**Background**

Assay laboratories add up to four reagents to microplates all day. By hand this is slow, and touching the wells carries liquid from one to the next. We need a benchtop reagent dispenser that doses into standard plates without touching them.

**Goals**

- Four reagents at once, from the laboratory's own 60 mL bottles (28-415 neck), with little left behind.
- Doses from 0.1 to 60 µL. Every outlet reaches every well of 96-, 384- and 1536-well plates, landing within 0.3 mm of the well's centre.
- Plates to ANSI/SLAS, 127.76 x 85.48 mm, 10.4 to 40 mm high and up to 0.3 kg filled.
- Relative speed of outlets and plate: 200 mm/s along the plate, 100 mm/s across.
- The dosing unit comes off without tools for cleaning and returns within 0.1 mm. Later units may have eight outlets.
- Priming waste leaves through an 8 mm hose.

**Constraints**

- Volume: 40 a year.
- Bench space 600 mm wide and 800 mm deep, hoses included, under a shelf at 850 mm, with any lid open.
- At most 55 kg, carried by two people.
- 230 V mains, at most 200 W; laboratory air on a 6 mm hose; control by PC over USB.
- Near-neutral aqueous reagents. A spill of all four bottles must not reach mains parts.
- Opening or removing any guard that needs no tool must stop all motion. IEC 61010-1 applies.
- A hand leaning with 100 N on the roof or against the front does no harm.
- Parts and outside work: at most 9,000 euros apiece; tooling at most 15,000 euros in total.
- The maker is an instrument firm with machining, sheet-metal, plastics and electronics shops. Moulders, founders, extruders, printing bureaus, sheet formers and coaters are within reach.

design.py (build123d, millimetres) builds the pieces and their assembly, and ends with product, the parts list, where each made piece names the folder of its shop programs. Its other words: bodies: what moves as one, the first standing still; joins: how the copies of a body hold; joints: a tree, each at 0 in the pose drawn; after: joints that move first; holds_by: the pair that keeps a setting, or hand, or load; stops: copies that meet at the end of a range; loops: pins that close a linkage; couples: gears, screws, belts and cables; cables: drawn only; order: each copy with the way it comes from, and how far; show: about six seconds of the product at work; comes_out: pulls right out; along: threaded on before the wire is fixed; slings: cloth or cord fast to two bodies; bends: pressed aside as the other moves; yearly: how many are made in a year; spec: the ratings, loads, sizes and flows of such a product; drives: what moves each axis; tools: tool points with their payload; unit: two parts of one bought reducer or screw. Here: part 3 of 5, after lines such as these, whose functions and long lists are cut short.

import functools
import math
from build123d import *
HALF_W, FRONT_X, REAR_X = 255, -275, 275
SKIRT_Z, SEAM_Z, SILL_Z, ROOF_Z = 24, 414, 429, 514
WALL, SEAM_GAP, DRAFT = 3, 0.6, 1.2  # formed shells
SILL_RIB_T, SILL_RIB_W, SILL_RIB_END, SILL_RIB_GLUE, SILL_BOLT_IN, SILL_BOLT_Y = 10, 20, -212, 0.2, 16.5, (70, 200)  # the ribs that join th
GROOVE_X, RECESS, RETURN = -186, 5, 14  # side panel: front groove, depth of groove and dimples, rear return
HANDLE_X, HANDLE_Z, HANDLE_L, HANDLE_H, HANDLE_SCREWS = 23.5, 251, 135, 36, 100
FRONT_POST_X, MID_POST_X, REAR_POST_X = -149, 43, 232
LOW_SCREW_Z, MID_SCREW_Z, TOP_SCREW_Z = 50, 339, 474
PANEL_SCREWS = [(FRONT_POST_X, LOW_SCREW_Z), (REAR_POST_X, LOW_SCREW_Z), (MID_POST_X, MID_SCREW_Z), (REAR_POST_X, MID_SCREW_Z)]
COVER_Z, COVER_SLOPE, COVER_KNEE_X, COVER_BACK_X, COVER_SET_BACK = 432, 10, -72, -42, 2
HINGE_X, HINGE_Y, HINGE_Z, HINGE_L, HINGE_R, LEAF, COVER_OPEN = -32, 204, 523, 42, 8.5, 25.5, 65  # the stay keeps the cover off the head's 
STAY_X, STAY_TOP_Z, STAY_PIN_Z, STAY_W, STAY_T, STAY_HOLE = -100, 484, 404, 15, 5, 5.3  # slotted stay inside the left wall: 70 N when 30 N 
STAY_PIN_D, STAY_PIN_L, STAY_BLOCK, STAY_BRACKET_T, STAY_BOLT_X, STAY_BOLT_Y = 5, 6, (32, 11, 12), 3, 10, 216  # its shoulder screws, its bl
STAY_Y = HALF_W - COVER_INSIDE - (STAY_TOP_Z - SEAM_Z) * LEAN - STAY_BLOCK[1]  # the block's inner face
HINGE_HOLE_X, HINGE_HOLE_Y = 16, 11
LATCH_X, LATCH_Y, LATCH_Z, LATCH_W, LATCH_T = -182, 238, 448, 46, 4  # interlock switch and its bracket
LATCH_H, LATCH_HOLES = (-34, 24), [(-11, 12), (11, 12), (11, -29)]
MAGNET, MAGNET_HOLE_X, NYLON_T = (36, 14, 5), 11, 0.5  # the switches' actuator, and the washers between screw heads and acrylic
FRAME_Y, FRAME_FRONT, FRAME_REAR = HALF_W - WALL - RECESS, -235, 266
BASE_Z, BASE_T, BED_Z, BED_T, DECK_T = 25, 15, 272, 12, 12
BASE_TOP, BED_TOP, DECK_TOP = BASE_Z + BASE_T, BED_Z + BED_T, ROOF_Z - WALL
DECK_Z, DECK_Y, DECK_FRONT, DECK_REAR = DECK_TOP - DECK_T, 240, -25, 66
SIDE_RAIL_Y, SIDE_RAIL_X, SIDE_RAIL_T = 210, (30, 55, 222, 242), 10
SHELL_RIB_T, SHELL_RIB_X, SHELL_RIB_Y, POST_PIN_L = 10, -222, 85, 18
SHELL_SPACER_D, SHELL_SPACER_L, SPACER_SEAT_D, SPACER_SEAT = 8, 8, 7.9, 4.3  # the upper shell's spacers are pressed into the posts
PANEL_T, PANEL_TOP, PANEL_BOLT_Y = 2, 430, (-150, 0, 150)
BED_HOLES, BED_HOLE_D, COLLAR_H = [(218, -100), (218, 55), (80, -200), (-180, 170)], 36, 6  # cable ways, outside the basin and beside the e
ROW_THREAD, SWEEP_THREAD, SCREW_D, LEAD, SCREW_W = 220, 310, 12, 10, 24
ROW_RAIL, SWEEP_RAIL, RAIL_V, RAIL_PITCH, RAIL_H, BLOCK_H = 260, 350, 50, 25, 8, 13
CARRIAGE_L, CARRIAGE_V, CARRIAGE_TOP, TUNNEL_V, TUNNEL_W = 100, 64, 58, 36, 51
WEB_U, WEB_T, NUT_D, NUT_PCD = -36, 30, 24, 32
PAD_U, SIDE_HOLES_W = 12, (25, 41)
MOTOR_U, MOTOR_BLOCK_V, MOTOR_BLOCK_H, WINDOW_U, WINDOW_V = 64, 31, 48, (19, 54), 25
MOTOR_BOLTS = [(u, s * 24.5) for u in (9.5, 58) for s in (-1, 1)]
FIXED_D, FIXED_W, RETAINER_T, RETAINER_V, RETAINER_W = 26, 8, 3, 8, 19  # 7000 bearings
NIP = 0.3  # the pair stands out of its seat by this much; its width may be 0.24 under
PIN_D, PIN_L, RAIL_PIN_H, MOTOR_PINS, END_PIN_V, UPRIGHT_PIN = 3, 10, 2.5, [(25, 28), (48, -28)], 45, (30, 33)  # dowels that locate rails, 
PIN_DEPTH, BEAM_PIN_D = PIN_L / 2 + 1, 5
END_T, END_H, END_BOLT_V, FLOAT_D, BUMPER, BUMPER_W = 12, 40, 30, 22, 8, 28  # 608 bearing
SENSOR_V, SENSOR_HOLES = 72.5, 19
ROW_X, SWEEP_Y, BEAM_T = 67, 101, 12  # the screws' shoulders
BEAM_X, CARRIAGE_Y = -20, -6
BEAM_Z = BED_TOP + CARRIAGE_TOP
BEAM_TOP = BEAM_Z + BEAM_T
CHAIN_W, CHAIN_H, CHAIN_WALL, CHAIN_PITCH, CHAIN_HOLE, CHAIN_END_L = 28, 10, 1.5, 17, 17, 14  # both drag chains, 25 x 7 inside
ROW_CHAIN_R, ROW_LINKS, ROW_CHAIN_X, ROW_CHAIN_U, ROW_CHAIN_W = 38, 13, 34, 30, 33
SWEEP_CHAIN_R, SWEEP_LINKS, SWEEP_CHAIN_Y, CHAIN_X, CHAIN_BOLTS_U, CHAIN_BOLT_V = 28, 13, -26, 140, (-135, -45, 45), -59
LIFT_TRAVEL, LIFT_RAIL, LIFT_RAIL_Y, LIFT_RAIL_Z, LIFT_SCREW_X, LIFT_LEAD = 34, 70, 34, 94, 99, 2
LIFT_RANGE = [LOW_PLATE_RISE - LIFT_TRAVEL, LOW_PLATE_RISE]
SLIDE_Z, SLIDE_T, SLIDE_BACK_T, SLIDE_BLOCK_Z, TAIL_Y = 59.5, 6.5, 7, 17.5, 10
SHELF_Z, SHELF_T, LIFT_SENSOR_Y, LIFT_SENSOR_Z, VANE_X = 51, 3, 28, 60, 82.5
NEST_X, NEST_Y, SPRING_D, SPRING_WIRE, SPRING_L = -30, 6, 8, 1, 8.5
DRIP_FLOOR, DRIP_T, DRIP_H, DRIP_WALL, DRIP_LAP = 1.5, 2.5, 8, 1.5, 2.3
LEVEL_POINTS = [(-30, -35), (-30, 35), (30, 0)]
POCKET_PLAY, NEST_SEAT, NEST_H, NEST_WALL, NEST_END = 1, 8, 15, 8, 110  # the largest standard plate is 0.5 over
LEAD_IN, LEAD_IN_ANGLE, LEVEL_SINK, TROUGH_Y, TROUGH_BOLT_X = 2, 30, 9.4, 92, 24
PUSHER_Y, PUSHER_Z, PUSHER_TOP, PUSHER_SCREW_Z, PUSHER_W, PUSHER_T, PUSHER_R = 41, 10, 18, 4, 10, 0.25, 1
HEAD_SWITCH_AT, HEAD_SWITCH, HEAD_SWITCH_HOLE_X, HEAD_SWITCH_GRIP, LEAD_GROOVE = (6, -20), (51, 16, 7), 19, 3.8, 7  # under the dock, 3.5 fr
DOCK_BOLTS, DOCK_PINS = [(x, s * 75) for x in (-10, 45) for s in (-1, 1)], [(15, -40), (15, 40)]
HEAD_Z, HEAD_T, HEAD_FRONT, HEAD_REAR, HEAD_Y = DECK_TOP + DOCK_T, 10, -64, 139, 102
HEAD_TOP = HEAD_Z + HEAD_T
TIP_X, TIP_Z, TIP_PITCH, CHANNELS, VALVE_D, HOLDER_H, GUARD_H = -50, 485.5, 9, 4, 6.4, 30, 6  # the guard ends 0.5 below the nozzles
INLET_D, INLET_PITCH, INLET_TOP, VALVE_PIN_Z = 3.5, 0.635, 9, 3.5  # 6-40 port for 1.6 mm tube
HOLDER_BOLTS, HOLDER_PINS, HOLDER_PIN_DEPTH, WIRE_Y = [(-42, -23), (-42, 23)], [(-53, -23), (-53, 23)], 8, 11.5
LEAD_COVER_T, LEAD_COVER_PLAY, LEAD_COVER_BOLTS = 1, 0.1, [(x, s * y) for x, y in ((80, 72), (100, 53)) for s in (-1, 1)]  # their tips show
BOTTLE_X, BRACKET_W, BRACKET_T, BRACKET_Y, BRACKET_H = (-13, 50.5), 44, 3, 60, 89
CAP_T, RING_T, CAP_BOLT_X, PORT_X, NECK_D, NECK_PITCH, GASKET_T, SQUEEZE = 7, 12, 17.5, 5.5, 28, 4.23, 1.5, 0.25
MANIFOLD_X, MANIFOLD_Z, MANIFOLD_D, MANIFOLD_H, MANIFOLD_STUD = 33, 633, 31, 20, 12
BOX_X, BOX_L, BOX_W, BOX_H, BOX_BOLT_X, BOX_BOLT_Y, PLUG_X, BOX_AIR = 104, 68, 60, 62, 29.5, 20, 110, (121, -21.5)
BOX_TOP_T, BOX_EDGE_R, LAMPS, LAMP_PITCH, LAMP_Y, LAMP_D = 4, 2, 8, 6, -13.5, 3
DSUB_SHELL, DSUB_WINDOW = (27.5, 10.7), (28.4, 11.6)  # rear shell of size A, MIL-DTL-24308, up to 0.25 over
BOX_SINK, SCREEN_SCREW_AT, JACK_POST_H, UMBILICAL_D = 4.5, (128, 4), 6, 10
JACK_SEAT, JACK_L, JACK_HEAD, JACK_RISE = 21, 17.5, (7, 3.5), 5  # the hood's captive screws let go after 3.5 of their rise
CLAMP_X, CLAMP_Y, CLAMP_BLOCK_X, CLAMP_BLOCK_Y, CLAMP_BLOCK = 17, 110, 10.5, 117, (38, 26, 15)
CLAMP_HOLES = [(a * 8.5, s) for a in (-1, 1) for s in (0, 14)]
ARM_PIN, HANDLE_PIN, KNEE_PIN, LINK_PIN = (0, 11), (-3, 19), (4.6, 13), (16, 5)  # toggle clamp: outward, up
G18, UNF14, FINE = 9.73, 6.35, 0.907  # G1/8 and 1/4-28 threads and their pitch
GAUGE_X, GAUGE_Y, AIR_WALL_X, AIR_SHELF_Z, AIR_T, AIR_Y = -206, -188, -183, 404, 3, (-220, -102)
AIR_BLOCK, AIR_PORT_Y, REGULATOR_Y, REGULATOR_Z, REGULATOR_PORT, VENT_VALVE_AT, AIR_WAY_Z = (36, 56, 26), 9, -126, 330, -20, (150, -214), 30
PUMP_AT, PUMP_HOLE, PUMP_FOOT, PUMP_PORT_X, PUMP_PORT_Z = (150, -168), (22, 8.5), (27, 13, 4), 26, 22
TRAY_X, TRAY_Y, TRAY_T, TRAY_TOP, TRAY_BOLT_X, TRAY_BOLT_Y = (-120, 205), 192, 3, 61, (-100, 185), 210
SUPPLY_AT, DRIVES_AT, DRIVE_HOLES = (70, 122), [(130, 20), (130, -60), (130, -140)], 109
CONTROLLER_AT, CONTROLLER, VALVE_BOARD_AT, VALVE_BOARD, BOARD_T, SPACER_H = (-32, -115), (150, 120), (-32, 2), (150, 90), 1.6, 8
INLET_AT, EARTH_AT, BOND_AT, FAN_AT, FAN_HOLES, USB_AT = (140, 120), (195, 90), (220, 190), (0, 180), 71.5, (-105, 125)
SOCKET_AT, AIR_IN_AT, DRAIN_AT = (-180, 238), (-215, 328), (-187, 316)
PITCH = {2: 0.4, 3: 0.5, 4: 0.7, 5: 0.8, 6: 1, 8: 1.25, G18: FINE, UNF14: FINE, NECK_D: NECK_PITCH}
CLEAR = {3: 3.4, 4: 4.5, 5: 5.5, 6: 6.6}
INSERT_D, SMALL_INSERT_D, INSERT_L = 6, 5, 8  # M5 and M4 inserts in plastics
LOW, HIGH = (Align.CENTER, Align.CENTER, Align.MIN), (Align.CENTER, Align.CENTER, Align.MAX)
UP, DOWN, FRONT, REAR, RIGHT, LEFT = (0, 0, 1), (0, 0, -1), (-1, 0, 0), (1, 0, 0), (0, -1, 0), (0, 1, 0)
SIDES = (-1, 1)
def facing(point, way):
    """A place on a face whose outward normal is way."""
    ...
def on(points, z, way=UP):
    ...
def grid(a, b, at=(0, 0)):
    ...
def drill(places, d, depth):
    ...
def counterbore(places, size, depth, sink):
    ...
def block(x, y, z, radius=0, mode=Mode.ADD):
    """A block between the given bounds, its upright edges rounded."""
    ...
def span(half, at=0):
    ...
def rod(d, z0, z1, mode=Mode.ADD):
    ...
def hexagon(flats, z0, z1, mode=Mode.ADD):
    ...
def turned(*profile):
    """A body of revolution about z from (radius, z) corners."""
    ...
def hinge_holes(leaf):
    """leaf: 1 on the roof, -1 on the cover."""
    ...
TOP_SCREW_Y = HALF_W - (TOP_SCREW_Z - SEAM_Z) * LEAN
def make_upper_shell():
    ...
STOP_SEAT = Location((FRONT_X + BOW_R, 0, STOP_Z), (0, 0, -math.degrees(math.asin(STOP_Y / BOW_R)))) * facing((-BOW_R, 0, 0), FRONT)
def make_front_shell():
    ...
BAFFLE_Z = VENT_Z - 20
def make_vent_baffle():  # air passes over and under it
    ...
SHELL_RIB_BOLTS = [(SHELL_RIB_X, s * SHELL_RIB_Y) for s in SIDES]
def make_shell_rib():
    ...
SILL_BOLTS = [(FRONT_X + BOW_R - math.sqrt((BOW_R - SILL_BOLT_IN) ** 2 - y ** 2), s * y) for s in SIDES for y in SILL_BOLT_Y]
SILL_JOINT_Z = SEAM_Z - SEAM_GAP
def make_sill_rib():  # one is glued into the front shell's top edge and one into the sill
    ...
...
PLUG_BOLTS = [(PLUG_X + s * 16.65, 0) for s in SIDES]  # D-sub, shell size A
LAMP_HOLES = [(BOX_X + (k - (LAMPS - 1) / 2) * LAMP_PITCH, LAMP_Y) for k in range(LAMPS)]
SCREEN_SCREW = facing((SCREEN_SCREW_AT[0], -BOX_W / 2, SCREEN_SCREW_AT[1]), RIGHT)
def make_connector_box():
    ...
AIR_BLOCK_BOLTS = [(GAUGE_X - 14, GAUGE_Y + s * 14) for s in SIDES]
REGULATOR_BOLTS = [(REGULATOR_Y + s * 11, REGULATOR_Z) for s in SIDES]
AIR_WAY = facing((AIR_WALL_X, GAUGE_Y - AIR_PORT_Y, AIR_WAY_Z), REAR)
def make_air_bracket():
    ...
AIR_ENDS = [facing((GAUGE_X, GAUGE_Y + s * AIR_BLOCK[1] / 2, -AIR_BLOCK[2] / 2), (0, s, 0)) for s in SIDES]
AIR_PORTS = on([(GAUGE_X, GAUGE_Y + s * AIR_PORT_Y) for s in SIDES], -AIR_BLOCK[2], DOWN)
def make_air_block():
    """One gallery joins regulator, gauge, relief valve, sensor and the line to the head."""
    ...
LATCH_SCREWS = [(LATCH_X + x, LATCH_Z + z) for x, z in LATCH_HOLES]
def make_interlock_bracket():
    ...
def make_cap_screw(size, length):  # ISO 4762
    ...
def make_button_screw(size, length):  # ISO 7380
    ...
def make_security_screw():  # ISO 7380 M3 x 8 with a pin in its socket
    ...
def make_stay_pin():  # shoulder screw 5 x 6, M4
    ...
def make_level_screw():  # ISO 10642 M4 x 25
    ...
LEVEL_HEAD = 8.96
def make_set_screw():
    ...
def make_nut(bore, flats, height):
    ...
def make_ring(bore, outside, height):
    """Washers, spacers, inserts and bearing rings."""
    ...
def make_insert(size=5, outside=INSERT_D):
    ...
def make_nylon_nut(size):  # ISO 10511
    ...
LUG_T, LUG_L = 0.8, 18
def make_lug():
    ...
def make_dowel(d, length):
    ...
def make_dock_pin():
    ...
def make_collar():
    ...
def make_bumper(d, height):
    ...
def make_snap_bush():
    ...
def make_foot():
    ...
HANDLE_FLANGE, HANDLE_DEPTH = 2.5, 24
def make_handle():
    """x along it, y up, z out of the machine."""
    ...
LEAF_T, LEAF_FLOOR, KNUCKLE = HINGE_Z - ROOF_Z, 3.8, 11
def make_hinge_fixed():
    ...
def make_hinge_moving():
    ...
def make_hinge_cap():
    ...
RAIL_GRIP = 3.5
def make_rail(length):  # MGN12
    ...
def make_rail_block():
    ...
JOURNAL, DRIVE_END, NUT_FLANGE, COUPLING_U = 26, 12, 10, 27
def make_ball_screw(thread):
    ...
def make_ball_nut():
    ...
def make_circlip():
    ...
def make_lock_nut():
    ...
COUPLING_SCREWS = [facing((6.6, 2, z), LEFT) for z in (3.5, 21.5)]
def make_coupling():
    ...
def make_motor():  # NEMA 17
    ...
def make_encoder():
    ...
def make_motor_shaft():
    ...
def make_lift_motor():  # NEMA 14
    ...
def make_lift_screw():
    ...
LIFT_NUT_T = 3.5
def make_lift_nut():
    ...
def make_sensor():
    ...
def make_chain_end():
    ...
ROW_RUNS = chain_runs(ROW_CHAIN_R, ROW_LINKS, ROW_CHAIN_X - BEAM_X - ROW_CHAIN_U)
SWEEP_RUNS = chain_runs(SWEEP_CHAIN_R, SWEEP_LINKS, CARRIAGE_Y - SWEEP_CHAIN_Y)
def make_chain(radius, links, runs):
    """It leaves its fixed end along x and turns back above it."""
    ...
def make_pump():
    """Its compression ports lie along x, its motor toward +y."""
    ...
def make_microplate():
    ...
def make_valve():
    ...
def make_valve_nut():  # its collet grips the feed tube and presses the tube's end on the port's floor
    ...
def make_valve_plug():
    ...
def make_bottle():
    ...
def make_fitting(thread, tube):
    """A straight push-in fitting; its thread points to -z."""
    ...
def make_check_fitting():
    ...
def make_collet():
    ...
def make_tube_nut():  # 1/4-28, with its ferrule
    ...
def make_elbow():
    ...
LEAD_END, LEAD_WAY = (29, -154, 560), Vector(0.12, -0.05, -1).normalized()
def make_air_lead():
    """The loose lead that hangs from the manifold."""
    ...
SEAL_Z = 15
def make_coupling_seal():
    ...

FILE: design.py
def make_air_coupling():
    with BuildPart() as coupling:
        add(turned((1.2, -9), (1.9, -9), (2.25, -7), (2.25, 0), (4, 0), (4, 8), (4.6, 8), (4.6, 12), (3.9, 12), (3.9, SEAL_Z - 1), (2.6, SEAL_Z - 1), (2.6, SEAL_Z + 1), (3.9, SEAL_Z + 1), (3.9, 19), (1.2, 19)))
        hexagon(12, 0, 5)
        rod(2.4, 0, 5, Mode.SUBTRACT)
    return coupling.part


def make_dsub_socket():
    with BuildPart() as socket:
        block(span(19.6), span(6.25), (0, 1), 1)
        block(span(DSUB_SHELL[0] / 2), span(DSUB_SHELL[1] / 2), (-8, 0), 2)
        block(span(12.3), span(4), (1, 7), 2.5)
        drill(on([(x - PLUG_X, 0) for x, _ in PLUG_BOLTS], 1), 3.2, 1)
    return socket.part


def make_lamp_bar():  # a lamp for each of the eight channels; z = 0 is its holder's top
    with BuildPart() as bar:
        block(span(LAMPS * LAMP_PITCH / 2 - 0.5, BOX_X), span(2.5, LAMP_Y), (-6, 0))
        with Locations(*LAMP_HOLES):
            Cylinder(LAMP_D / 2, BOX_TOP_T + LAMP_D / 2, align=LOW)
        fillet(bar.edges().group_by(Axis.Z)[-1], 1.2)
    return bar.part


HOOD_EXIT, HOOD_H, HOOD_W, HOOD_SEAM_Z, HOOD_SCREWS = (12, 37.5), 45, 16, 22.5, [(-12, 39), (14, 15.5)]


@functools.cache
def make_jack_post():
    with BuildPart() as post:
        hexagon(4.8, 0, JACK_POST_H)
        rod(3, -5, 0)
        rod(3, 1, JACK_POST_H, Mode.SUBTRACT)
    return post.part


def make_dsub_hood():
    """Two cast halves that shut the jack screws in. The rear screw's head stands free in a notch, for finger and thumb; the front one's stem leads up to a knob above the hood."""
    jacks, roof = [(x - PLUG_X, y) for x, y in PLUG_BOLTS], JACK_SEAT + JACK_HEAD[1] + JACK_RISE
    notch = jacks[1][0] - JACK_HEAD[0] / 2 - 0.5
    with BuildPart() as hood:
        with BuildSketch(Plane.XZ) as side:
            Polygon((-22, 3), (21, 3), (21, 15), (14, JACK_SEAT), (notch, JACK_SEAT), (notch, roof), (16, roof), (8.5, HOOD_H), (-23, HOOD_H), (-23, 24), align=None)
            fillet(side.vertices().group_by(Axis.Y)[-1].sort_by(Axis.X)[0], 17)
        extrude(amount=HOOD_W / 2, both=True)
        with BuildSketch(Plane.XZ) as parting:
            add(side.sketch)
            offset(amount=-0.4, mode=Mode.SUBTRACT)
        extrude(parting.sketch, 0.25, both=True, mode=Mode.SUBTRACT)
        for s in SIDES:
            block((-25, notch), span(0.4, s * HOOD_W / 2), span(0.4, HOOD_SEAM_Z), mode=Mode.SUBTRACT)
        block(span(13.5), span(5.2), (1, 3), 3)
        block(span(12.27), span(3.97), (1, 7), 2.5, Mode.SUBTRACT)
        with Locations(*on(jacks[1:], JACK_SEAT)):
            Cylinder(JACK_HEAD[0] / 2, 8, align=HIGH)
        drill(on(jacks[:1], HOOD_H), 4, HOOD_H - roof)
        drill(on(jacks[:1], roof), JACK_HEAD[0] + 1, roof - JACK_SEAT)
        drill(on(jacks, JACK_SEAT), CLEAR[3], JACK_SEAT)
        drill(on(jacks, 1, DOWN), 6, JACK_POST_H)
        drill([facing((HOOD_EXIT[0] + 6, 0, HOOD_EXIT[1]), REAR)], UMBILICAL_D + 0.5, 12)
        drill([facing((x, s * HOOD_W / 2, z), (0, s, 0)) for x, z in HOOD_SCREWS for s in SIDES], 5, 1.2)
        heads = [facing((x, -HOOD_W / 2 + 0.2, z), RIGHT) for x, z in HOOD_SCREWS]
        with Locations(*heads):  # the screws that join the halves
            Cone(2.1, 1.7, 1, align=HIGH)
            Box(0.6, 5, 0.6, align=HIGH, mode=Mode.SUBTRACT)
    return hood.part


@functools.cache
def make_jack_screw():
    (d, height), neck = JACK_HEAD, 6 - JACK_L
    with BuildPart() as part:
        add(turned((0, -JACK_L), (1.2, -JACK_L), (1.5, 0.3 - JACK_L), (1.5, neck), (1.2, neck), (1.2, 0), (d / 2, 0), (d / 2, height), (0, height)))
        with PolarLocations(d / 2, 16):  # knurl
            Cylinder(0.3, height, align=LOW, mode=Mode.SUBTRACT)
        hexagon(2.5, 1.3, height, Mode.SUBTRACT)
    return part.part


KNOB = (8, 8)


def make_jack_knob():  # its hexagon is glued into the front jack screw's socket, through the key's hole
    height, (knob, high), foot = JACK_HEAD[1], KNOB, HOOD_H - JACK_SEAT + 0.5
    with BuildPart() as part:
        add(turned((0, height), (1.75, height), (1.75, foot), (knob / 2, foot), (knob / 2, foot + high), (0, foot + high)))
        hexagon(2.45, 1.4, height + 1)
        with Locations((0, 0, foot)):
            with PolarLocations(knob / 2, 16):  # knurl
                Cylinder(0.3, high, align=LOW, mode=Mode.SUBTRACT)
    return part.part


def bars(points, width, layers):
    """Flat links of a toggle clamp through points, on both sides of its middle."""
    with BuildSketch() as link:
        for a, b in zip(points, points[1:]):
            SlotCenterPoint(((a[0] + b[0]) / 2, (a[1] + b[1]) / 2), b, width)
    for x0, x1 in layers:
        extrude(Plane.YZ.offset(x0) * link.sketch, x1 - x0, dir=REAR)


def pin(at, d, x, mode=Mode.ADD):
    with Locations(facing((sum(x) / 2, *at), REAR)):
        Cylinder(d / 2, x[1] - x[0], mode=mode)


CLAMP_REACH, CLAMP_PAD_Z, CLAMP_BASE_T = 22, HEAD_TOP - DECK_TOP - CLAMP_BLOCK[2], 1.5


def make_clamp_base():
    with BuildPart() as base:
        block(span(11.7), (-5, 19.5), (0, CLAMP_BASE_T), 2)
        bars([ARM_PIN, (0, 3), (LINK_PIN[0], 3), LINK_PIN], 5.5, [(-5.4, -4.2), (4.2, 5.4)])
        pin(ARM_PIN, 2.5, span(5.55))
        pin(LINK_PIN, 2.5, span(5.55))
        drill(on(CLAMP_HOLES, CLAMP_BASE_T), CLEAR[3], CLAMP_BASE_T)
    return base.part


def make_clamp_arm():
    rise, pad = ARM_PIN[1], CLAMP_PAD_Z - 0.04  # two nuts set the spindle to press on the head
    with BuildPart() as arm:
        bars([(-CLAMP_REACH, rise + 2), (-6, rise + 2), ARM_PIN, HANDLE_PIN, (-6, rise + 2)], 5.5, [span(1.5)])
        block(span(1.5), (0, rise - CLAMP_BASE_T), (rise, rise + 2))  # heel: the open stop
        with Locations((0, -CLAMP_REACH, 0)):
            add(turned((0, pad), (4, pad), (4, 8), (2, 8), (2, 9), (4, 9), (4, 11), (2, 11), (2, 16), (4, 16), (4, 18.5), (2, 18.5), (2, 21), (0, 21)))
        pin(HANDLE_PIN, 2.5, span(2.8))
        pin(ARM_PIN, 2.56, span(2), Mode.SUBTRACT)
    return arm.part


def make_clamp_handle():
    with BuildPart() as handle:
        bars([HANDLE_PIN, KNEE_PIN, (10, 14), (24, 14)], 5, [(-2.8, -1.6), (1.6, 2.8)])
        block(span(2.8), (20, 36), (13, 16.5))
        pin(HANDLE_PIN, 2.56, span(3), Mode.SUBTRACT)
        for x in ((-4.1, -2.8), (2.8, 4.1)):
            pin(KNEE_PIN, 2.5, x)
    return handle.part


def make_clamp_grip():
    with BuildPart() as grip:
        with BuildSketch(Plane.XY.offset(12)):
            with Locations((0, 37)):
                SlotOverall(20, 13, rotation=90)
        extrude(amount=5.5)
        fillet(grip.edges().filter_by(Plane.XY), 2)
        block(span(2.8), (20, 36), (13, 16.5), mode=Mode.SUBTRACT)
    return grip.part


def make_clamp_link():
    with BuildPart() as link:
        bars([KNEE_PIN, LINK_PIN], 4.6, [(-4.1, -2.9), (2.9, 4.1)])
        pin(LINK_PIN, 4.4, span(3))
        for at in (KNEE_PIN, LINK_PIN):
            pin(at, 2.56, span(5), Mode.SUBTRACT)
    return link.part


GAUGE_TOP = 36


def make_gauge():
    with BuildPart() as gauge:
        add(turned((0, -6), (G18 / 2, -6), (G18 / 2, 0), (6, 0), (6, 13), (18, 13), (21, 16), (21, GAUGE_TOP - 1), (20, GAUGE_TOP), (19, GAUGE_TOP), (19, GAUGE_TOP - 4), (0, GAUGE_TOP - 4)))
        hexagon(14, 0, 8)
        rod(2.5, GAUGE_TOP - 4, GAUGE_TOP - 2)
        block(span(0.6), (-16, 5), (GAUGE_TOP - 2.8, GAUGE_TOP - 2.2))
    return gauge.part


def make_gauge_dial():  # a tick for each 0.1 bar
    with BuildPart() as dial:
        add(make_ring(2.5, 38, 0.5))
        with PolarLocations(16, 17, -45, 270, endpoint=True):
            Box(3, 0.6, 1, mode=Mode.SUBTRACT)
    return dial.part


def make_regulator():
    """Its back lies on x = 0."""
    with BuildPart() as regulator:
        block((-40, 0), span(17), (-35, 25), 4)
        with Locations((-20, 0, 0)):
            add(turned((0, 25), (16, 25), (10, 45), (10, 84), (11, 84), (11, 102), (10, 103), (0, 103)))
        drill([facing((0, s * 11, 0), REAR) for s in SIDES], 4, 8)
        drill([facing((0, 0, REGULATOR_PORT), REAR)], G18, 7)
        drill([facing((-20, -17, 0), RIGHT)], G18, 7)
    return regulator.part


def make_vent_valve():
    with BuildPart() as valve:
        block(span(20), span(9), (0, 24), 1)
        block(span(5), span(19), (0, 3), 2)
        block(span(14), span(8), (24, 46), 3)
        drill(on([(0, s * 14) for s in SIDES], 3), CLEAR[4], 3)
        drill([facing((s * 20, 0, 13), (s, 0, 0)) for s in SIDES], G18, 7)
    return valve.part


@functools.cache
def make_port_unit(d, length):
    """Relief valve and pressure sensor."""
    with BuildPart() as unit:
        rod(G18, -6, 0)
        hexagon(14, 0, 5)
        rod(d, 5, length)
    return unit.part


@functools.cache
def make_bulkhead(thread, flange, out, inside, inner_bore, outer_bore):
    """A union or socket that a nut holds in the rear panel."""
    a, b = inner_bore / 2, outer_bore / 2
    return turned((a, -inside), (thread / 2, -inside), (thread / 2, 0), (flange / 2, 0), (flange / 2, 3), (0.42 * thread, 3), (0.42 * thread, out), (b, out), (b, -1), (a, -1))


def make_gland():  # M16 x 1.5, closed on the umbilical
    with BuildPart() as gland:
        add(turned((0, -8), (8, -8), (8, 7), (10.5, 7), (10.5, 19), (7.5, 23), (0, 23)))
        hexagon(19, 0, 5.5)
        rod(UMBILICAL_D, -8, 23, Mode.SUBTRACT)
    return gland.part


def make_filter_stem():
    with BuildPart() as stem:
        add(turned((1.5, 0), (3, 0), (3, 28), (4, 28), (4, 42), (1.5, 42)))
        hexagon(10, 32, 38)
        rod(3, 0, 42, Mode.SUBTRACT)
    return stem.part


def make_filter_neck():
    return turned((1.5, 42), (10, 42), (10, 52), (14, 55), (14, 58), (1.5, 58))

def make_filter_bowl():
    return turned((3.1, 58), (17, 58), (18.5, 59.5), (18.5, 69), (17.8, 69), (17.8, 71), (18.5, 71), (18.5, 79), (16, 82), (3.1, 82))


STOP_DEPTH = 47


def make_stop_body():
    with BuildPart() as body:
        add(turned((0, -STOP_DEPTH), (10.5, -STOP_DEPTH), (10.5, -13), (11, -13), (11, 0), (14.75, 0), (14.75, 11), (0, 11)))
    return body.part


def make_stop_head():
    return turned((0, 11), (9, 11), (9, 20), (20, 22), (20, 33), (14, 38), (0, 39))


def make_mains_inlet():
    with BuildPart() as inlet:
        block(span(15.5), span(25.75), (0, 3), 2)
        block(span(25), span(5), (0, 3), 4.5)
        block(span(13.6), span(23.6), (-24, 0), 2)
        block(span(12), span(8, -13.5), (-14, 3), 2, Mode.SUBTRACT)
        block(span(9), span(6, 14), (3, 6), 1)
        block(span(12), span(3.5, 0.3), (3, 4), 1)  # fuse drawer
        for x, y in ((-7, -15), (7, -15), (0, -11)):
            block(span(1, x), span(2, y), (-14, 0))
        drill(on([(s * 20, 0) for s in SIDES], 3), CLEAR[3], 3)
    return inlet.part


def make_fan():
    with BuildPart() as fan:
        block(span(40), span(40), (0, 25), 4)
        rod(76.4, 0, 25, Mode.SUBTRACT)
        rod(35, 0, 24)
        with PolarLocations(26, 4, 45):
            Box(26, 3, 3, align=LOW)
        with Locations((0, 0, 14)):
            with PolarLocations(26.5, 7):
                Box(20, 17, 1.2, rotation=(45, 0, 0))
        drill(on(grid(FAN_HOLES / 2, FAN_HOLES / 2), 25), 4.3, 25)
    return fan.part


def make_power_supply():
    with BuildPart() as supply:
        block(span(107.5), span(57.5), (0, 30))
        block((90.5, 108), span(55), (14, 30), mode=Mode.SUBTRACT)
        for k in range(10):  # barriers between the nine terminals
            block((90.5, 106), span(0.6, (k - 4.5) * 9.5), (14, 22))
        drill(on(grid(75, 25), 0, DOWN), 4, 4)
    return supply.part


def make_drive():
    with BuildPart() as drive:
        block(span(58), span(34.5), (0, 3), 2)
        block(span(50), span(34.5), (3, 26.5), 1)
        drill(on([(s * DRIVE_HOLES / 2, 0) for s in SIDES], 3), CLEAR[3], 3)
    return drive.part


def make_interlock():
    with BuildPart() as switch:
        block(span(LATCH_W / 2), LATCH_H, (0, 14), 2)
        counterbore(on(LATCH_HOLES, 14), 3, 14, 8)
    return switch.part


HEAD_SWITCH_HOLES, MAGNET_HOLES = ([(s * x, 0) for s in SIDES] for x in (HEAD_SWITCH_HOLE_X, MAGNET_HOLE_X))


def make_head_switch():
    length, width, height = HEAD_SWITCH
    with BuildPart() as switch:
        block(span(length / 2), span(width / 2), (0, height), 2)
        counterbore(on(HEAD_SWITCH_HOLES, height), 3, height, height - HEAD_SWITCH_GRIP)
    return switch.part


@functools.cache
def make_actuator():
    length, width, height = MAGNET
    with BuildPart() as magnet:
        block(span(length / 2), span(width / 2), (0, height), 2)
        drill(on(MAGNET_HOLES, height), 3, height)
    return magnet.part


# ---- Places
def shifted(at, places):
    return [at * p for p in places]


def axial(u):
    return Plane((u, 0, SCREW_W), x_dir=LEFT, z_dir=FRONT).location


def upright_at(x, y=0, z=0, way=REAR):
    return Plane((x, y, z), x_dir=Vector(UP).cross(Vector(way)), z_dir=way).location


ROW, SWEEP = Pos(ROW_X, 0, BED_TOP), Location((BEAM_X, SWEEP_Y, BEAM_TOP), (0, 0, 90))
STAGES = [(ROW, ROW_THREAD, ROW_RAIL), (SWEEP, SWEEP_THREAD, SWEEP_RAIL)]
CARRIAGES = [ROW * Pos(BEAM_X - ROW_X, 0, 0), SWEEP * Pos(CARRIAGE_Y - SWEEP_Y, 0, 0)]
BEAM, LIFT = Pos(BEAM_X, 0, BEAM_Z), Pos(BEAM_X, CARRIAGE_Y, BEAM_TOP)
SLIDE = LIFT * Pos(0, 0, SLIDE_Z - LIFT_RANGE[0])
DRIP = SLIDE * Pos(NEST_X, NEST_Y, SLIDE_T)
NEST = DRIP * Pos(0, 0, DRIP_T + SPRING_L)
TROUGH = NEST * Pos(0, TROUGH_Y, NEST_SEAT)
LIFT_MOTOR = LIFT * Pos(LIFT_SCREW_X, 0, SHELF_Z + 3)
BACK = upright_at(FRAME_REAR)
LOCK_T, NUT_T = 0.5, 3.2
EARTH_TIERS = [0, LOCK_T + NUT_T + LUG_T, 2 * (LOCK_T + NUT_T) + 3 * LUG_T]  # a lock washer and a nut each for the panel, the incoming earth and the two bonds
LUGS = [BACK * Location((*EARTH_AT, -depth), (0, 0, 180 + 45 * k)) for k, depth in enumerate((EARTH_TIERS[1], EARTH_TIERS[2] - LUG_T, EARTH_TIERS[2]))] + [Pos(*BOND_AT, BASE_TOP + LOCK_T)]
HEAD, COVER = Pos(0, 0, HEAD_TOP), Pos(0, 0, COVER_Z)
BRACKETS = [Location((x, 0, HEAD_TOP), (0, 0, turn)) for turn in (180, 0) for x in BOTTLE_X]
CAPS = [at * CAP_SEAT for at in BRACKETS]
MANIFOLD = Pos(MANIFOLD_X, 0, MANIFOLD_Z)
PLUG = HEAD * Pos(PLUG_X, 0, BOX_H)
CLAMPS = [Location((CLAMP_X, s * CLAMP_Y, DECK_TOP + CLAMP_BLOCK[2]), (0, 0, 90 - s * 90)) for s in SIDES]
HINGES = [Pos(HINGE_X, s * HINGE_Y, HINGE_Z) for s in SIDES]
AIR, GAUGE = Pos(0, 0, AIR_SHELF_Z), Pos(GAUGE_X, GAUGE_Y, AIR_SHELF_Z)
REGULATOR, VENT_VALVE = Pos(AIR_WALL_X - AIR_T, REGULATOR_Y, REGULATOR_Z), Pos(*VENT_VALVE_AT, BED_TOP)
PUMP = Pos(*PUMP_AT, BED_TOP)
CHAIN_ENDS = [Plane((ROW_CHAIN_X, CHAIN_Y, BED_TOP + ROW_CHAIN_W), x_dir=FRONT, z_dir=LEFT).location, CARRIAGES[0] * Plane((ROW_CHAIN_U, -CARRIAGE_V, ROW_CHAIN_W), x_dir=FRONT, z_dir=RIGHT).location,
              BEAM * Location((CHAIN_X, SWEEP_CHAIN_Y, 0), (0, 0, 90)), LIFT * Location((CHAIN_X, 0, SHELF_Z + 3), (180, 0, -90))]
SENSORS = [at * Pos(u, v, 0) for at, thread, _ in STAGES for u, v in sensors(thread)] + [LIFT * Plane((UPRIGHT_BACK, LIFT_SENSOR_Y, LIFT_SENSOR_Z), x_dir=UP, z_dir=REAR).location]
COVER_BUMPERS = [(FRONT_X + 11.5, s * 110) for s in SIDES]
MAGNETS = [on_cover_wall(LATCH_X, LATCH_Z) * Pos(0, 0, -WALL - MAGNET[2]), Pos(*HEAD_SWITCH_AT, HEAD_Z + MAGNET_SINK - MAGNET[2])]
STAY_PINS = [facing((STAY_X, STAY_Y, STAY_TOP_Z), RIGHT), facing((STAY_X, STAY_WALL_Y, STAY_PIN_Z), LEFT)]


def behind(points, depth=0, way=UP):
    """Places on the rear panel, depth from its inner face."""
    return shifted(BACK, on(points, depth, way))


def each_stage(places):
    return [at * p for at, thread, rail in STAGES for p in places(thread, rail)]


def each_carriage(places):
    return [at * p for at in CARRIAGES for p in places]


if __name__ == "__main__":
    cap, button = make_cap_screw, make_button_screw
    assembly = Compound(children=[
        Pos(0, 0, BASE_Z) * make_base_plate(),  # Base plate-1
        *[Pos(x, y, 0) * make_foot() for x, y in FEET],  # Foot
        *[Location((x, s * FRAME_Y, BASE_TOP), (0, 0, 90 - s * 90)) * make_lower_post() for x in (FRONT_POST_X, REAR_POST_X) for s in SIDES],  # Lower post
        *[at * cap(6, 20) for at in on(LOWER_BOLTS, BASE_Z + 7, DOWN)],  # Base screw
        Pos(0, 0, BED_Z) * make_bed(),  # Bed-1
        *[at * cap(6, 20) for at in on(LOWER_BOLTS, BED_TOP - 6.5)],  # Bed screw
        *[Location((x, s * FRAME_Y, BED_TOP), (0, 0, 90 - s * 90)) * make_upper_post() for x in (MID_POST_X, REAR_POST_X) for s in SIDES],  # Upper post
        *[at * cap(5, 20) for at in on(UPPER_BOLTS, BED_Z + 6, DOWN) + on(UPPER_BOLTS, DECK_TOP - 6)],  # Post screw
        *[Pos(x, y, z - POST_PIN_L / 2) * make_dowel(5, POST_PIN_L) for z in (BED_TOP, DECK_Z) for x, y in POST_PINS],  # Post pin
        *[Pos(x, y, BED_TOP) * make_collar() for x, y in BED_HOLES],  # Cable collar
        Pos(0, 0, DECK_Z) * make_deck(),  # Deck-1
        Pos(REAR_POST_X, 0, DECK_Z) * make_rear_rail(),  # Rear rail-1
        *[Pos(0, s * SIDE_RAIL_Y, DECK_Z - SIDE_RAIL_T) * make_side_rail() for s in SIDES],  # Side rail
        *[at * cap(5, 16) for at in on(SIDE_RAIL_BOLTS, DECK_TOP - 6)],  # Side rail screw
        Pos(*HEAD_SWITCH_AT, DECK_TOP) * make_head_switch(),  # Head switch-1
        *[at * cap(3, 10) for at in on(HEAD_SWITCH_BOLTS, DECK_TOP + HEAD_SWITCH_GRIP)],  # Head switch screw
        Pos(0, 0, DECK_TOP) * make_dock(),  # Dock-1
        *[at * cap(5, 14) for at in on(DOCK_BOLTS, HEAD_Z - 6)],  # Dock screw
        *[Pos(x, y, DECK_Z) * make_dock_pin() for x, y in DOCK_PINS],  # Dock pin
        *[Pos(CLAMP_BLOCK_X, s * CLAMP_BLOCK_Y, DECK_TOP) * make_clamp_block() for s in SIDES],  # Clamp block
        *[at * cap(4, 20) for at in on(CLAMP_BOLTS, DECK_TOP + CLAMP_BLOCK[2] - 4)],  # Clamp block screw
        *[at * make_clamp_base() for at in CLAMPS],  # Clamp base
        *[at * make_clamp_arm() for at in CLAMPS],  # Clamp arm
        *[at * make_clamp_handle() for at in CLAMPS],  # Clamp handle
        *[at * make_clamp_grip() for at in CLAMPS],  # Clamp grip
        *[at * make_clamp_link() for at in CLAMPS],  # Clamp link
        *[at * p * button(3, 8) for at in CLAMPS for p in on(CLAMP_HOLES, CLAMP_BASE_T)],  # Clamp screw

        Pos(0, 0, SEAM_Z) * make_upper_shell(),  # Upper shell-1
        *[facing((MID_POST_X, s * (FRAME_Y - SPACER_SEAT), TOP_SCREW_Z), (0, s, 0)) * make_ring(4.3, SHELL_SPACER_D, SHELL_SPACER_L) for s in SIDES],  # Shell spacer
        *[facing((MID_POST_X, s * (TOP_SCREW_Y + 0.05), TOP_SCREW_Z), (0, s, 0)) * button(4, 20) for s in SIDES],  # Shell screw
        Pos(0, 0, SKIRT_Z) * make_front_shell(),  # Front shell-1
        Pos(0, 0, BAFFLE_Z) * make_vent_baffle(),  # Vent baffle-1
        *[Pos(0, 0, z) * make_shell_rib() for z in (BASE_TOP, BED_TOP)],  # Shell rib
        *[at * make_insert() for at in on(SHELL_RIB_BOLTS, BASE_TOP, DOWN)],  # Rib insert
        *[at * make_ring(5.3, 10, 1) for at in on(SHELL_RIB_BOLTS, BED_TOP + SHELL_RIB_T)],  # Rib washer
        *[at * cap(5, 20) for at in on(SHELL_RIB_BOLTS, BASE_Z + 6, DOWN) + on(SHELL_RIB_BOLTS, BED_TOP + SHELL_RIB_T + 1)],  # Rib screw
        *[Pos(0, 0, z) * make_sill_rib() for z in (SILL_JOINT_Z - SILL_RIB_T, SILL_JOINT_Z)],  # Sill rib
        *[at * make_insert(4, SMALL_INSERT_D) for at in on(SILL_BOLTS, SILL_JOINT_Z)],  # Sill insert
        *[at * make_ring(4.3, 9, 0.8) for at in on(SILL_BOLTS, SILL_JOINT_Z + SILL_RIB_T)],  # Sill washer
        *[at * button(4, 20) for at in on(SILL_BOLTS, SILL_JOINT_Z + SILL_RIB_T + 0.8)],  # Sill screw
        Pos(0, -HALF_W, SKIRT_Z) * make_right_panel(),  # Right panel-1
        Pos(0, HALF_W, SKIRT_Z) * make_left_panel(),  # Left panel-1
        *[facing((x, s * (HALF_W - RECESS), z), (0, s, 0)) * button(4, 12) for s in SIDES for x, z in PANEL_SCREWS],  # Panel screw
        *[upright_at(HANDLE_X, s * FRAME_Y, HANDLE_Z, (0, s, 0)) * make_handle() for s in SIDES],  # Handle
        *[facing((x, s * (FRAME_Y + HANDLE_FLANGE), BED_Z + BED_T / 2), (0, s, 0)) * button(4, 10) for x, s in HANDLE_BOLTS],  # Handle screw
        COVER * make_cover(),  # Cover-1
        COVER * make_cover_frame(),  # Cover frame-1
        LIP * make_cover_lip(),  # Cover lip-1
        *[at * make_hinge_fixed() for at in HINGES],  # Hinge base
        *[at * make_hinge_moving() for at in HINGES],  # Hinge leaf
        *[at * Pos(leaf * HINGE_HOLE_X, 0, 0) * make_hinge_cap() for leaf in (1, -1) for at in HINGES],  # Hinge cap
        *[at * cap(4, 16) for at in on(hinge_holes(1) + hinge_holes(-1), ROOF_Z + LEAF_FLOOR)],  # Hinge screw
        *[at * make_ring(4.3, 9, 0.8) for at in on(hinge_holes(-1), COVER_Z + COVER_H - WALL, DOWN)],  # Hinge washer
        *[at * make_nylon_nut(4) for at in on(hinge_holes(-1), COVER_Z + COVER_H - WALL - 0.8, DOWN)],  # Hinge nut
        *[at * make_bumper(6, COVER_Z - SILL_Z) for at in on(COVER_BUMPERS, SILL_Z, DOWN)],  # Cover bumper
        Pos(STAY_X, STAY_Y, STAY_TOP_Z) * make_stay_block(),  # Stay block-1
        *[at * Pos(0, 0, NYLON_T) * button(3, 12) for at in STAY_SCREWS],  # Stay block screw
        *[at * make_ring(3.2, 7, NYLON_T) for at in MAGNET_SCREWS + STAY_SCREWS],  # Cover washer
        upright_at(STAY_X, STAY_Y - (STAY_PIN_L - STAY_T) / 2, STAY_TOP_Z, RIGHT) * make_stay(),  # Stay-1
        *[at * make_stay_pin() for at in STAY_PINS],  # Stay pin
        facing((STAY_X, STAY_WALL_Y - STAY_BRACKET_T, STAY_PIN_Z), RIGHT) * make_nylon_nut(4),  # Stay nut-1
        Pos(0, 0, BED_TOP) * make_stay_bracket(),  # Stay bracket-1
        Pos(0, 0, BED_TOP) * make_interlock_bracket(),  # Interlock bracket-1
        upright_at(LATCH_X, LATCH_Y, LATCH_Z, RIGHT) * make_interlock(),  # Interlock switch-1
        *[facing((x, LATCH_Y - 6, z), RIGHT) * cap(3, 10) for x, z in LATCH_SCREWS],  # Interlock screw
        *[at * make_actuator() for at in MAGNETS],  # Interlock magnet
        *[at * make_security_screw() for at in [p * Pos(0, 0, NYLON_T) for p in MAGNET_SCREWS] + on(HEAD_MAGNET_BOLTS, HEAD_TOP)],  # Magnet screw
        *[at * cap(4, 10) for at in on(LATCH_BOLTS, BED_TOP + LATCH_T) + on(AIR_BOLTS, BED_TOP + AIR_T) + on(VENT_VALVE_BOLTS, BED_TOP + 3) + on(PUMP_BOLTS, BED_TOP + PUMP_FOOT[2]) + on(STAY_BOLTS, BED_TOP + STAY_BRACKET_T)],  # Bracket screw

        *[at * make_dowel(PIN_D, PIN_L) for at in each_stage(lambda thread, rail: on(rail_pins(thread, rail), RAIL_PIN_H - PIN_L) + on(MOTOR_PINS + end_pins(thread), -PIN_L / 2))],  # Stage pin
        *[ROW * Pos(rail_middle(ROW_THREAD, ROW_RAIL), s * RAIL_V, 0) * make_rail(ROW_RAIL) for s in SIDES],  # Row rail
        *[SWEEP * Pos(rail_middle(SWEEP_THREAD, SWEEP_RAIL), s * RAIL_V, 0) * make_rail(SWEEP_RAIL) for s in SIDES],  # Sweep rail
        *[at * cap(3, 10) for at in each_stage(lambda thread, rail: on(rail_holes(thread, rail), RAIL_GRIP))],  # Rail screw
        *[at * make_rail_block() for at in each_carriage(on(BLOCKS, 0))],  # Rail block
        *[at * make_carriage() for at in CARRIAGES],  # Carriage
        *[at * cap(3, 12) for at in each_carriage(on(BLOCK_BOLTS, BLOCK_H + BLOCK_GRIP))],  # Block screw
        ROW * axial(0) * make_ball_screw(ROW_THREAD),  # Row screw-1
        CARRIAGES[0] * axial(WEB_U) * make_ball_nut(),  # Row nut-1
        SWEEP * axial(0) * make_ball_screw(SWEEP_THREAD),  # Sweep screw-1
        CARRIAGES[1] * axial(WEB_U) * make_ball_nut(),  # Sweep nut-1
        *[at * cap(4, 18) for at in each_carriage([facing((WEB_U - NUT_FLANGE, v, w), FRONT) for v, w in NUT_BOLTS])],  # Nut screw
        *[at * make_motor_block() for at in (ROW, SWEEP)],  # Motor block
        *[at * make_ring(10, 17.5, FIXED_W) for at in each_stage(lambda *_: [axial(FIXED_W), axial(2 * FIXED_W)])],  # Fixed inner ring
        *[at * make_ring(17.7, FIXED_D, FIXED_W) for at in each_stage(lambda *_: [axial(FIXED_W), axial(2 * FIXED_W)])],  # Fixed outer ring
        *[at * axial(2 * FIXED_W + 8) * make_lock_nut() for at in (ROW, SWEEP)],  # Lock nut
        *[at * axial(0) * make_retainer() for at in (ROW, SWEEP)],  # Retainer
        *[at * button(3, 10) for at in each_stage(lambda *_: shifted(axial(0), on(RETAINER_HOLES, RETAINER_T)))],  # Retainer screw
        *[at * upright_at(COUPLING_U, 0, SCREW_W) * make_coupling() for at in (ROW, SWEEP)],  # Coupling
        *[at * cap(2.5, 8) for at in each_stage(lambda *_: shifted(upright_at(COUPLING_U, 0, SCREW_W), COUPLING_SCREWS))],  # Coupling screw
        *[at * axial(MOTOR_U) * make_motor() for at in (ROW, SWEEP)],  # Motor
        *[at * axial(MOTOR_U) * make_encoder() for at in (ROW, SWEEP)],  # Encoder
        *[at * axial(MOTOR_U) * make_motor_shaft() for at in (ROW, SWEEP)],  # Motor shaft
        *[at * cap(3, 14) for at in each_stage(lambda *_: [facing((WINDOW_U[1], v, w), FRONT) for v, w in MOTOR_HOLES])],  # Motor screw
        *[at * Pos(-thread, 0, 0) * make_end_block() for at, thread, _ in STAGES],  # End block
        *[at * axial(-thread) * make_ring(8, 12.5, 7) for at, thread, _ in STAGES],  # Floating inner ring
        *[at * axial(-thread) * make_ring(12.7, FLOAT_D, 7) for at, thread, _ in STAGES],  # Floating outer ring
        *[at * axial(-thread - 7) * make_circlip() for at, thread, _ in STAGES],  # Circlip
        *[at * cap(5, 50) for at in each_stage(lambda thread, _: on(MOTOR_BOLTS + end_bolts(thread), END_H))],  # Stage screw
        *[at * make_bumper(BUMPER, BUMPER) for at in each_stage(lambda thread, _: [facing((-thread, s * RAIL_V, BUMPER_W), REAR) * Rot(180, 0, 0) for s in SIDES] + [facing((NIP, s * 24.5, SCREW_W), REAR) for s in SIDES])],  # Bumper
        *[at * make_sensor() for at in SENSORS],  # Sensor
        *[at * p * button(3, 8) for at in SENSORS for p in on([(s * SENSOR_HOLES / 2, 0) for s in SIDES], 3)],  # Sensor screw
        *[at * make_flag() for at in CARRIAGES],  # Flag
        *[at * button(4, 8) for at in each_carriage([facing((s * PAD_U, CARRIAGE_V + 1, SIDE_HOLES_W[1]), LEFT) for s in SIDES])],  # Flag screw
        SWEEP * Pos(0, 0, -BEAM_T) * make_beam(),  # Beam-1
        *[BEAM * at * cap(5, 16) for at in on(PAD_BOLTS, BEAM_T - 6)],  # Beam screw
        *[BEAM * Pos(x, y, -9) * make_dowel(BEAM_PIN_D, 18) for x, y in PAD_PINS],  # Beam pin
        Pos(0, 0, BED_TOP) * make_chain_bracket(),  # Chain bracket-1
        BEAM * make_chain_tray(),  # Chain tray-1
        *[at * button(4, 10) for at in on(CHAIN_BRACKET_BOLTS, BED_TOP + CHAIN_T) + shifted(BEAM, on(CHAIN_TRAY_BOLTS, -CHAIN_T, DOWN))],  # Chain bracket screw
        *[at * make_chain_end() for at in CHAIN_ENDS],  # Chain end
        *[at * p * button(3, 5) for at in CHAIN_ENDS for p in on([(0, s * CHAIN_HOLE) for s in SIDES], 2)],  # Chain end screw
        CHAIN_ENDS[0] * make_chain(ROW_CHAIN_R, ROW_LINKS, ROW_RUNS),  # Row chain-1
        CHAIN_ENDS[2] * make_chain(SWEEP_CHAIN_R, SWEEP_LINKS, SWEEP_RUNS),  # Sweep chain-1

        LIFT * upright_at(CARRIAGE_V) * make_upright(),  # Upright-1
        *[LIFT * facing((CARRIAGE_V - PIN_L / 2, y, z), REAR) * make_dowel(PIN_D, PIN_L) for y, z in UPRIGHT_PINS],  # Upright pin
        LIFT * make_lift_shelf(),  # Lift shelf-1
        *[LIFT * facing((UPRIGHT_BACK + SHELF_T, y, z), REAR) * cap(4, 18) for y, z in UPRIGHT_BOLTS],  # Upright screw
        *[LIFT * Plane((CARRIAGE_V, s * LIFT_RAIL_Y, LIFT_RAIL_Z), x_dir=UP, z_dir=FRONT).location * make_rail(LIFT_RAIL) for s in SIDES],  # Lift rail
        *[LIFT * facing((CARRIAGE_V - RAIL_GRIP, y, z), FRONT) * cap(3, 10) for y, z in LIFT_RAIL_BOLTS],  # Lift rail screw
        *[SLIDE * Plane((CARRIAGE_V, s * LIFT_RAIL_Y, SLIDE_BLOCK_Z), x_dir=UP, z_dir=FRONT).location * make_rail_block() for s in SIDES],  # Lift block
        SLIDE * make_lift_slide(),  # Lift slide-1
        *[SLIDE * facing((SLIDE_BACK - SLIDE_BACK_T, y, z), FRONT) * cap(3, 10) for y, z in LIFT_BLOCK_BOLTS],  # Slide screw
        LIFT_MOTOR * make_lift_motor(),  # Lift motor-1
        LIFT_MOTOR * make_lift_screw(),  # Lift screw-1
        *[LIFT * at * button(3, 6) for at in on(LIFT_MOTOR_BOLTS, SHELF_Z + 6)],  # Lift motor screw
        SLIDE * Pos(LIFT_SCREW_X, 0, SLIDE_T) * make_lift_nut(),  # Lift nut-1
        *[SLIDE * at * cap(3, 10) for at in on(LIFT_NUT_BOLTS, SLIDE_T + LIFT_NUT_T)],  # Lift nut screw
        SLIDE * Pos(VANE_X, 0, SLIDE_T) * make_vane(),  # Vane-1
        *[SLIDE * at * button(3, 6) for at in on(VANE_BOLTS, SLIDE_T + 1)],  # Vane screw
        DRIP * make_drip_tray(),  # Drip tray-1
        *[DRIP * Pos(x, y, DRIP_T) * make_level_spring() for x, y in LEVEL_POINTS],  # Level spring
        NEST * make_nest(),  # Nest-1
        *[NEST * at * make_level_screw() for at in on(LEVEL_POINTS, NEST_SEAT - (LEVEL_SINK - LEVEL_HEAD) / 2)],  # Level screw
        *[NEST * at * make_pusher() for at in PUSHERS],  # Pusher
        *[NEST * at * PUSHER_SCREW * Pos(0, 0, PUSHER_T) * button(3, 6) for at in PUSHERS],  # Pusher screw
        TROUGH * make_waste_trough(),  # Waste trough-1
        *[NEST * at * cap(3, 12) for at in on(TROUGH_BOLTS, NEST_SEAT + TROUGH_GRIP)],  # Trough screw
        TROUGH * DRAIN_PORT * make_insert(),  # Drain insert-1
        TROUGH * DRAIN_PORT * make_fitting(5, 4),  # Drain fitting-1

        PUMP * make_pump(),  # Drain pump-1
        NEST * Pos(0, 0, NEST_SEAT) * make_microplate(),  # Microplate-1

        Pos(0, 0, HEAD_Z) * make_head_plate(),  # Head plate-1
        Pos(0, 0, HEAD_Z) * make_tip_holder(),  # Tip holder-1
        *[Pos(x, y, HEAD_Z - 7) * make_dowel(3, 14) for x, y in HOLDER_PINS],  # Holder pin
        *[at * cap(4, 12) for at in on(HOLDER_BOLTS, HEAD_TOP - 5)],  # Holder screw
        *[Pos(x, y, HEAD_Z) * make_valve() for x, y in TIPS],  # Valve
        *[Pos(x, y, HEAD_Z + INLET_TOP) * make_valve_nut() for x, y in TIPS],  # Valve nut
        *[Pos(x, y, HEAD_Z) * make_valve_plug() for x, y in TIPS],  # Valve plug
        Pos(0, 0, HEAD_Z + LEAD_COVER_PLAY) * make_lead_cover(),  # Lead cover-1
        *[at * button(3, 10) for at in on(LEAD_COVER_BOLTS, HEAD_Z + LEAD_COVER_PLAY, DOWN)],  # Lead cover screw
        *[facing((TIP_X - VALVE_D / 2 + 0.02 - 5, y, HEAD_Z - 17), FRONT) * make_set_screw() for _, y in TIPS],  # Valve screw
        *[at * make_bottle_bracket() for at in BRACKETS],  # Bottle bracket
        *[at * button(4, 10) for at in on(BRACKET_BOLTS, HEAD_TOP + BRACKET_T)],  # Bottle bracket screw
        *[at * make_cap_body() for at in CAPS],  # Cap body
        *[at * Pos(0, 0, -CAP_T) * make_cap_ring() for at in CAPS],  # Cap ring
        *[at * Pos(0, 0, -CAP_T) * make_cap_gasket() for at in CAPS],  # Cap gasket
        *[at * p * button(3, 20) for at in CAPS for p in on(CAP_BOLTS, BRACKET_T)],  # Cap screw
        *[at * Pos(0, 0, -CAP_T - GASKET_T + SQUEEZE) * make_bottle() for at in CAPS],  # Bottle
        *[at * Pos(-PORT_X, 0, BOSS_H) * make_tube_nut() for at in CAPS],  # Tube nut
        *[at * Pos(PORT_X, 0, BOSS_H) * make_insert() for at in CAPS],  # Cap insert
        *[at * Pos(PORT_X, 0, BOSS_H) * make_check_fitting() for at in CAPS],  # Check fitting
        HEAD * Pos(MANIFOLD_X, 0, 0) * make_manifold_post(),  # Manifold post-1
        facing((MANIFOLD_X, 0, HEAD_Z + 6.5), DOWN) * cap(6, 16),  # Manifold screw-1
        MANIFOLD * make_manifold(),  # Manifold-1
        *[MANIFOLD * at * make_fitting(5, 4) for at in MANIFOLD_PORTS],  # Manifold fitting
        *[MANIFOLD * at * make_collet() for at in MANIFOLD_PORTS],  # Collet
        MANIFOLD * Pos(0, 0, MANIFOLD_H) * make_elbow(),  # Elbow-1
        Pos(0, 0, 0) * make_air_lead(),  # Air lead-1
        facing(LEAD_END, LEAD_WAY) * make_air_coupling(),  # Air coupling-1
        facing(LEAD_END, LEAD_WAY) * make_coupling_seal(),  # Coupling seal-1
        HEAD * make_connector_box(),  # Connector box-1
        *[at * cap(3, 12) for at in on(BOX_BOLTS, HEAD_Z + BOX_SINK, DOWN)],  # Box screw
        HEAD * SCREEN_SCREW * cap(2, 4),  # Screen screw-1
        HEAD * Pos(0, 0, BOX_H - BOX_TOP_T) * make_lamp_bar(),  # Lamp bar-1
        PLUG * make_dsub_socket(),  # Head socket-1
        *[at * make_jack_post() for at in on(PLUG_BOLTS, HEAD_TOP + BOX_H + 1)],  # Socket screw
        PLUG * make_dsub_hood(),  # Head plug-1
        *[at * make_jack_screw() for at in on(PLUG_BOLTS, HEAD_TOP + BOX_H + JACK_SEAT)],  # Jack screw
        on(PLUG_BOLTS, HEAD_TOP + BOX_H + JACK_SEAT)[0] * make_jack_knob(),  # Jack knob-1

        Pos(0, 0, BED_TOP) * make_air_bracket(),  # Air bracket-1
        AIR_WAY * make_snap_bush(),  # Snap bush-1
        AIR * make_air_block(),  # Air block-1
        *[at * button(4, 8) for at in on(AIR_BLOCK_BOLTS, AIR_SHELF_Z + AIR_T) + [facing((AIR_WALL_X, y, z), REAR) for y, z in REGULATOR_BOLTS]],  # Air screw
        GAUGE * make_gauge(),  # Gauge-1
        GAUGE * Pos(0, 0, GAUGE_TOP - 4) * make_gauge_dial(),  # Gauge dial-1
        REGULATOR * make_regulator(),  # Regulator-1
        VENT_VALVE * make_vent_valve(),  # Vent valve-1
        AIR * AIR_ENDS[0] * make_port_unit(11, 14),  # Relief valve-1
        AIR * AIR_ENDS[1] * make_port_unit(13, 16),  # Pressure sensor-1
        *[at * make_fitting(G18, 6) for at in [REGULATOR * facing((0, 0, REGULATOR_PORT), REAR)] + [VENT_VALVE * facing((s * 20, 0, 13), (s, 0, 0)) for s in SIDES]],  # Supply fitting
        REGULATOR * facing((-20, -17, 0), RIGHT) * make_fitting(G18, 4),  # Outlet fitting-1
        *[at * make_fitting(5, 4) for at in shifted(AIR, AIR_PORTS)],  # Air fitting

        Pos(0, 0, BASE_TOP) * make_electronics_tray(),  # Electronics tray-1
        *[at * cap(4, 10) for at in on(TRAY_BOLTS, BASE_TOP + TRAY_T)],  # Tray screw
        Pos(*SUPPLY_AT, TRAY_TOP) * make_power_supply(),  # Power supply-1
        *[at * cap(4, 6) for at in on(SUPPLY_BOLTS, TRAY_TOP - TRAY_T, DOWN)],  # Supply screw
        *[Pos(x, y, TRAY_TOP) * make_drive() for x, y in DRIVES_AT],  # Drive
        *[at * cap(3, 6) for at in on(DRIVE_BOLTS, TRAY_TOP + 3)],  # Drive screw
        *[at * make_ring(3.2, 6, SPACER_H) for at in on(BOARD_BOLTS, TRAY_TOP)],  # Board spacer
        Pos(*CONTROLLER_AT, TRAY_TOP + SPACER_H) * make_controller_board(),  # Controller board-1
        Pos(*VALVE_BOARD_AT, TRAY_TOP + SPACER_H) * make_valve_board(),  # Valve board-1
        *[at * cap(3, 14) for at in on(BOARD_BOLTS, TRAY_TOP + SPACER_H + BOARD_T)],  # Board screw
        BACK * make_rear_panel(),  # Rear panel-1
        Pos(FRAME_REAR + PANEL_T, 0, 0) * make_rear_hood(),  # Rear hood-1
        *[at * button(4, 10) for at in behind(REAR_BOLTS[:4], PANEL_T) + behind(REAR_HOOD_BOLTS, PANEL_T + REAR_HOOD_T)],  # Rear screw
        BACK * Pos(*INLET_AT, PANEL_T) * make_mains_inlet(),  # Mains inlet-1
        *[at * button(3, 10) for at in behind(INLET_BOLTS, PANEL_T + 3)],  # Inlet screw
        *[at * make_nylon_nut(3) for at in behind(INLET_BOLTS, 0, DOWN)],  # Inlet nut
        behind([EARTH_AT], PANEL_T)[0] * button(4, 20),  # Earth stud-1
        behind([FAN_AT], 0, DOWN)[0] * make_fan(),  # Fan-1
        *[at * button(4, 35) for at in behind(FAN_BOLTS, PANEL_T)],  # Fan screw
        *[at * make_nylon_nut(4) for at in behind(FAN_BOLTS, -25, DOWN)],  # Fan nut
        *[at * make_ring(4.3, 8, LOCK_T) for at in [behind([EARTH_AT], -depth, DOWN)[0] for depth in EARTH_TIERS] + on([BOND_AT], BASE_TOP)],  # Earth washer
        *[behind([EARTH_AT], -depth - LOCK_T, DOWN)[0] * make_nut(4, 7, NUT_T) for depth in EARTH_TIERS],  # Earth nut
        *[at * make_lug() for at in LUGS],  # Earth lug
        Pos(*BOND_AT, BASE_TOP + LOCK_T + LUG_T) * button(4, 8),  # Bond screw-1
        STOP_SEAT * make_stop_body(),  # Stop button-1
        STOP_SEAT * make_stop_head(),  # Stop knob-1
        behind([USB_AT], PANEL_T)[0] * make_bulkhead(22, 27, 6, 20, 9, 12),  # USB socket-1
        *[at * make_nut(22, 27, 6) for at in shifted(STOP_SEAT, on([(0, 0)], -WALL - 0.05, DOWN)) + behind([USB_AT], 0, DOWN)],  # Socket nut
        behind([SOCKET_AT], PANEL_T)[0] * make_gland(),  # Umbilical gland-1
        behind([SOCKET_AT], 0, DOWN)[0] * make_nut(16, 22, 5),  # Gland nut-1
        behind([AIR_IN_AT], PANEL_T)[0] * make_bulkhead(14, 18, 12, 14, 6, 5.96),  # Bulkhead fitting-1
        behind([DRAIN_AT], PANEL_T)[0] * make_bulkhead(14, 18, 12, 14, 4, 8),  # Drain union-1
        *[at * make_nut(14, 17, 4) for at in behind([AIR_IN_AT, DRAIN_AT], 0, DOWN)],  # Bulkhead nut
        behind([AIR_IN_AT], PANEL_T)[0] * make_filter_stem(),  # Filter stem-1
        behind([AIR_IN_AT], PANEL_T)[0] * make_filter_neck(),  # Filter neck-1
        behind([AIR_IN_AT], PANEL_T)[0] * make_filter_bowl(),  # Filter bowl-1
    ])


def made(name, material, finish, **more):
    return {name: {"folder": name.lower().replace(" ", "_"), "material": material, "finish": finish, **more}}


def standard(size, *names):
    return {name: {"bought": size, **({"finish": "stainless steel"} if size.startswith(("ISO7380", "ISO10642", "ISO4762 M2x")) else {})} for name in names}


def bought(name, sold_as, material, finish, grams, *threads, **more):
    return {name: {"bought": sold_as, "material": material, "finish": finish, "grams": grams, **({"threads": list(threads)} if threads else {}), **more}}


def thread(d, start, end, male=False, pitch=None):
    return {"male": male, "d": d, "pitch": pitch or PITCH[d], "from": list(start), "to": list(end)}


def stud(d, length, pitch=None):
    return thread(d, (0, 0, 0), (0, 0, -length), True, pitch)


def tapped(d, points, z0, z1):
    return [thread(d, (x, y, z0), (x, y, z1)) for x, y in points]


def copies(name, first, last=None):
    """copies("Pin", 3): Pin-1 to Pin-3; copies("Pin", 2, 3): Pin-2 and Pin-3."""
    return [f"{name}-{k}" for k in (range(1, first + 1) if last is None else range(first, last + 1))]


def share(name, count, k):
    """The count copies that belong to stage, clamp or bottle k."""
    return copies(name, k * count + 1, (k + 1) * count)


def put(names, way=None, travel=40, **more):
    return {"put": names if isinstance(names, list) else [names], **({"from": list(way), "travel": travel} if way is not None else {}), **more}
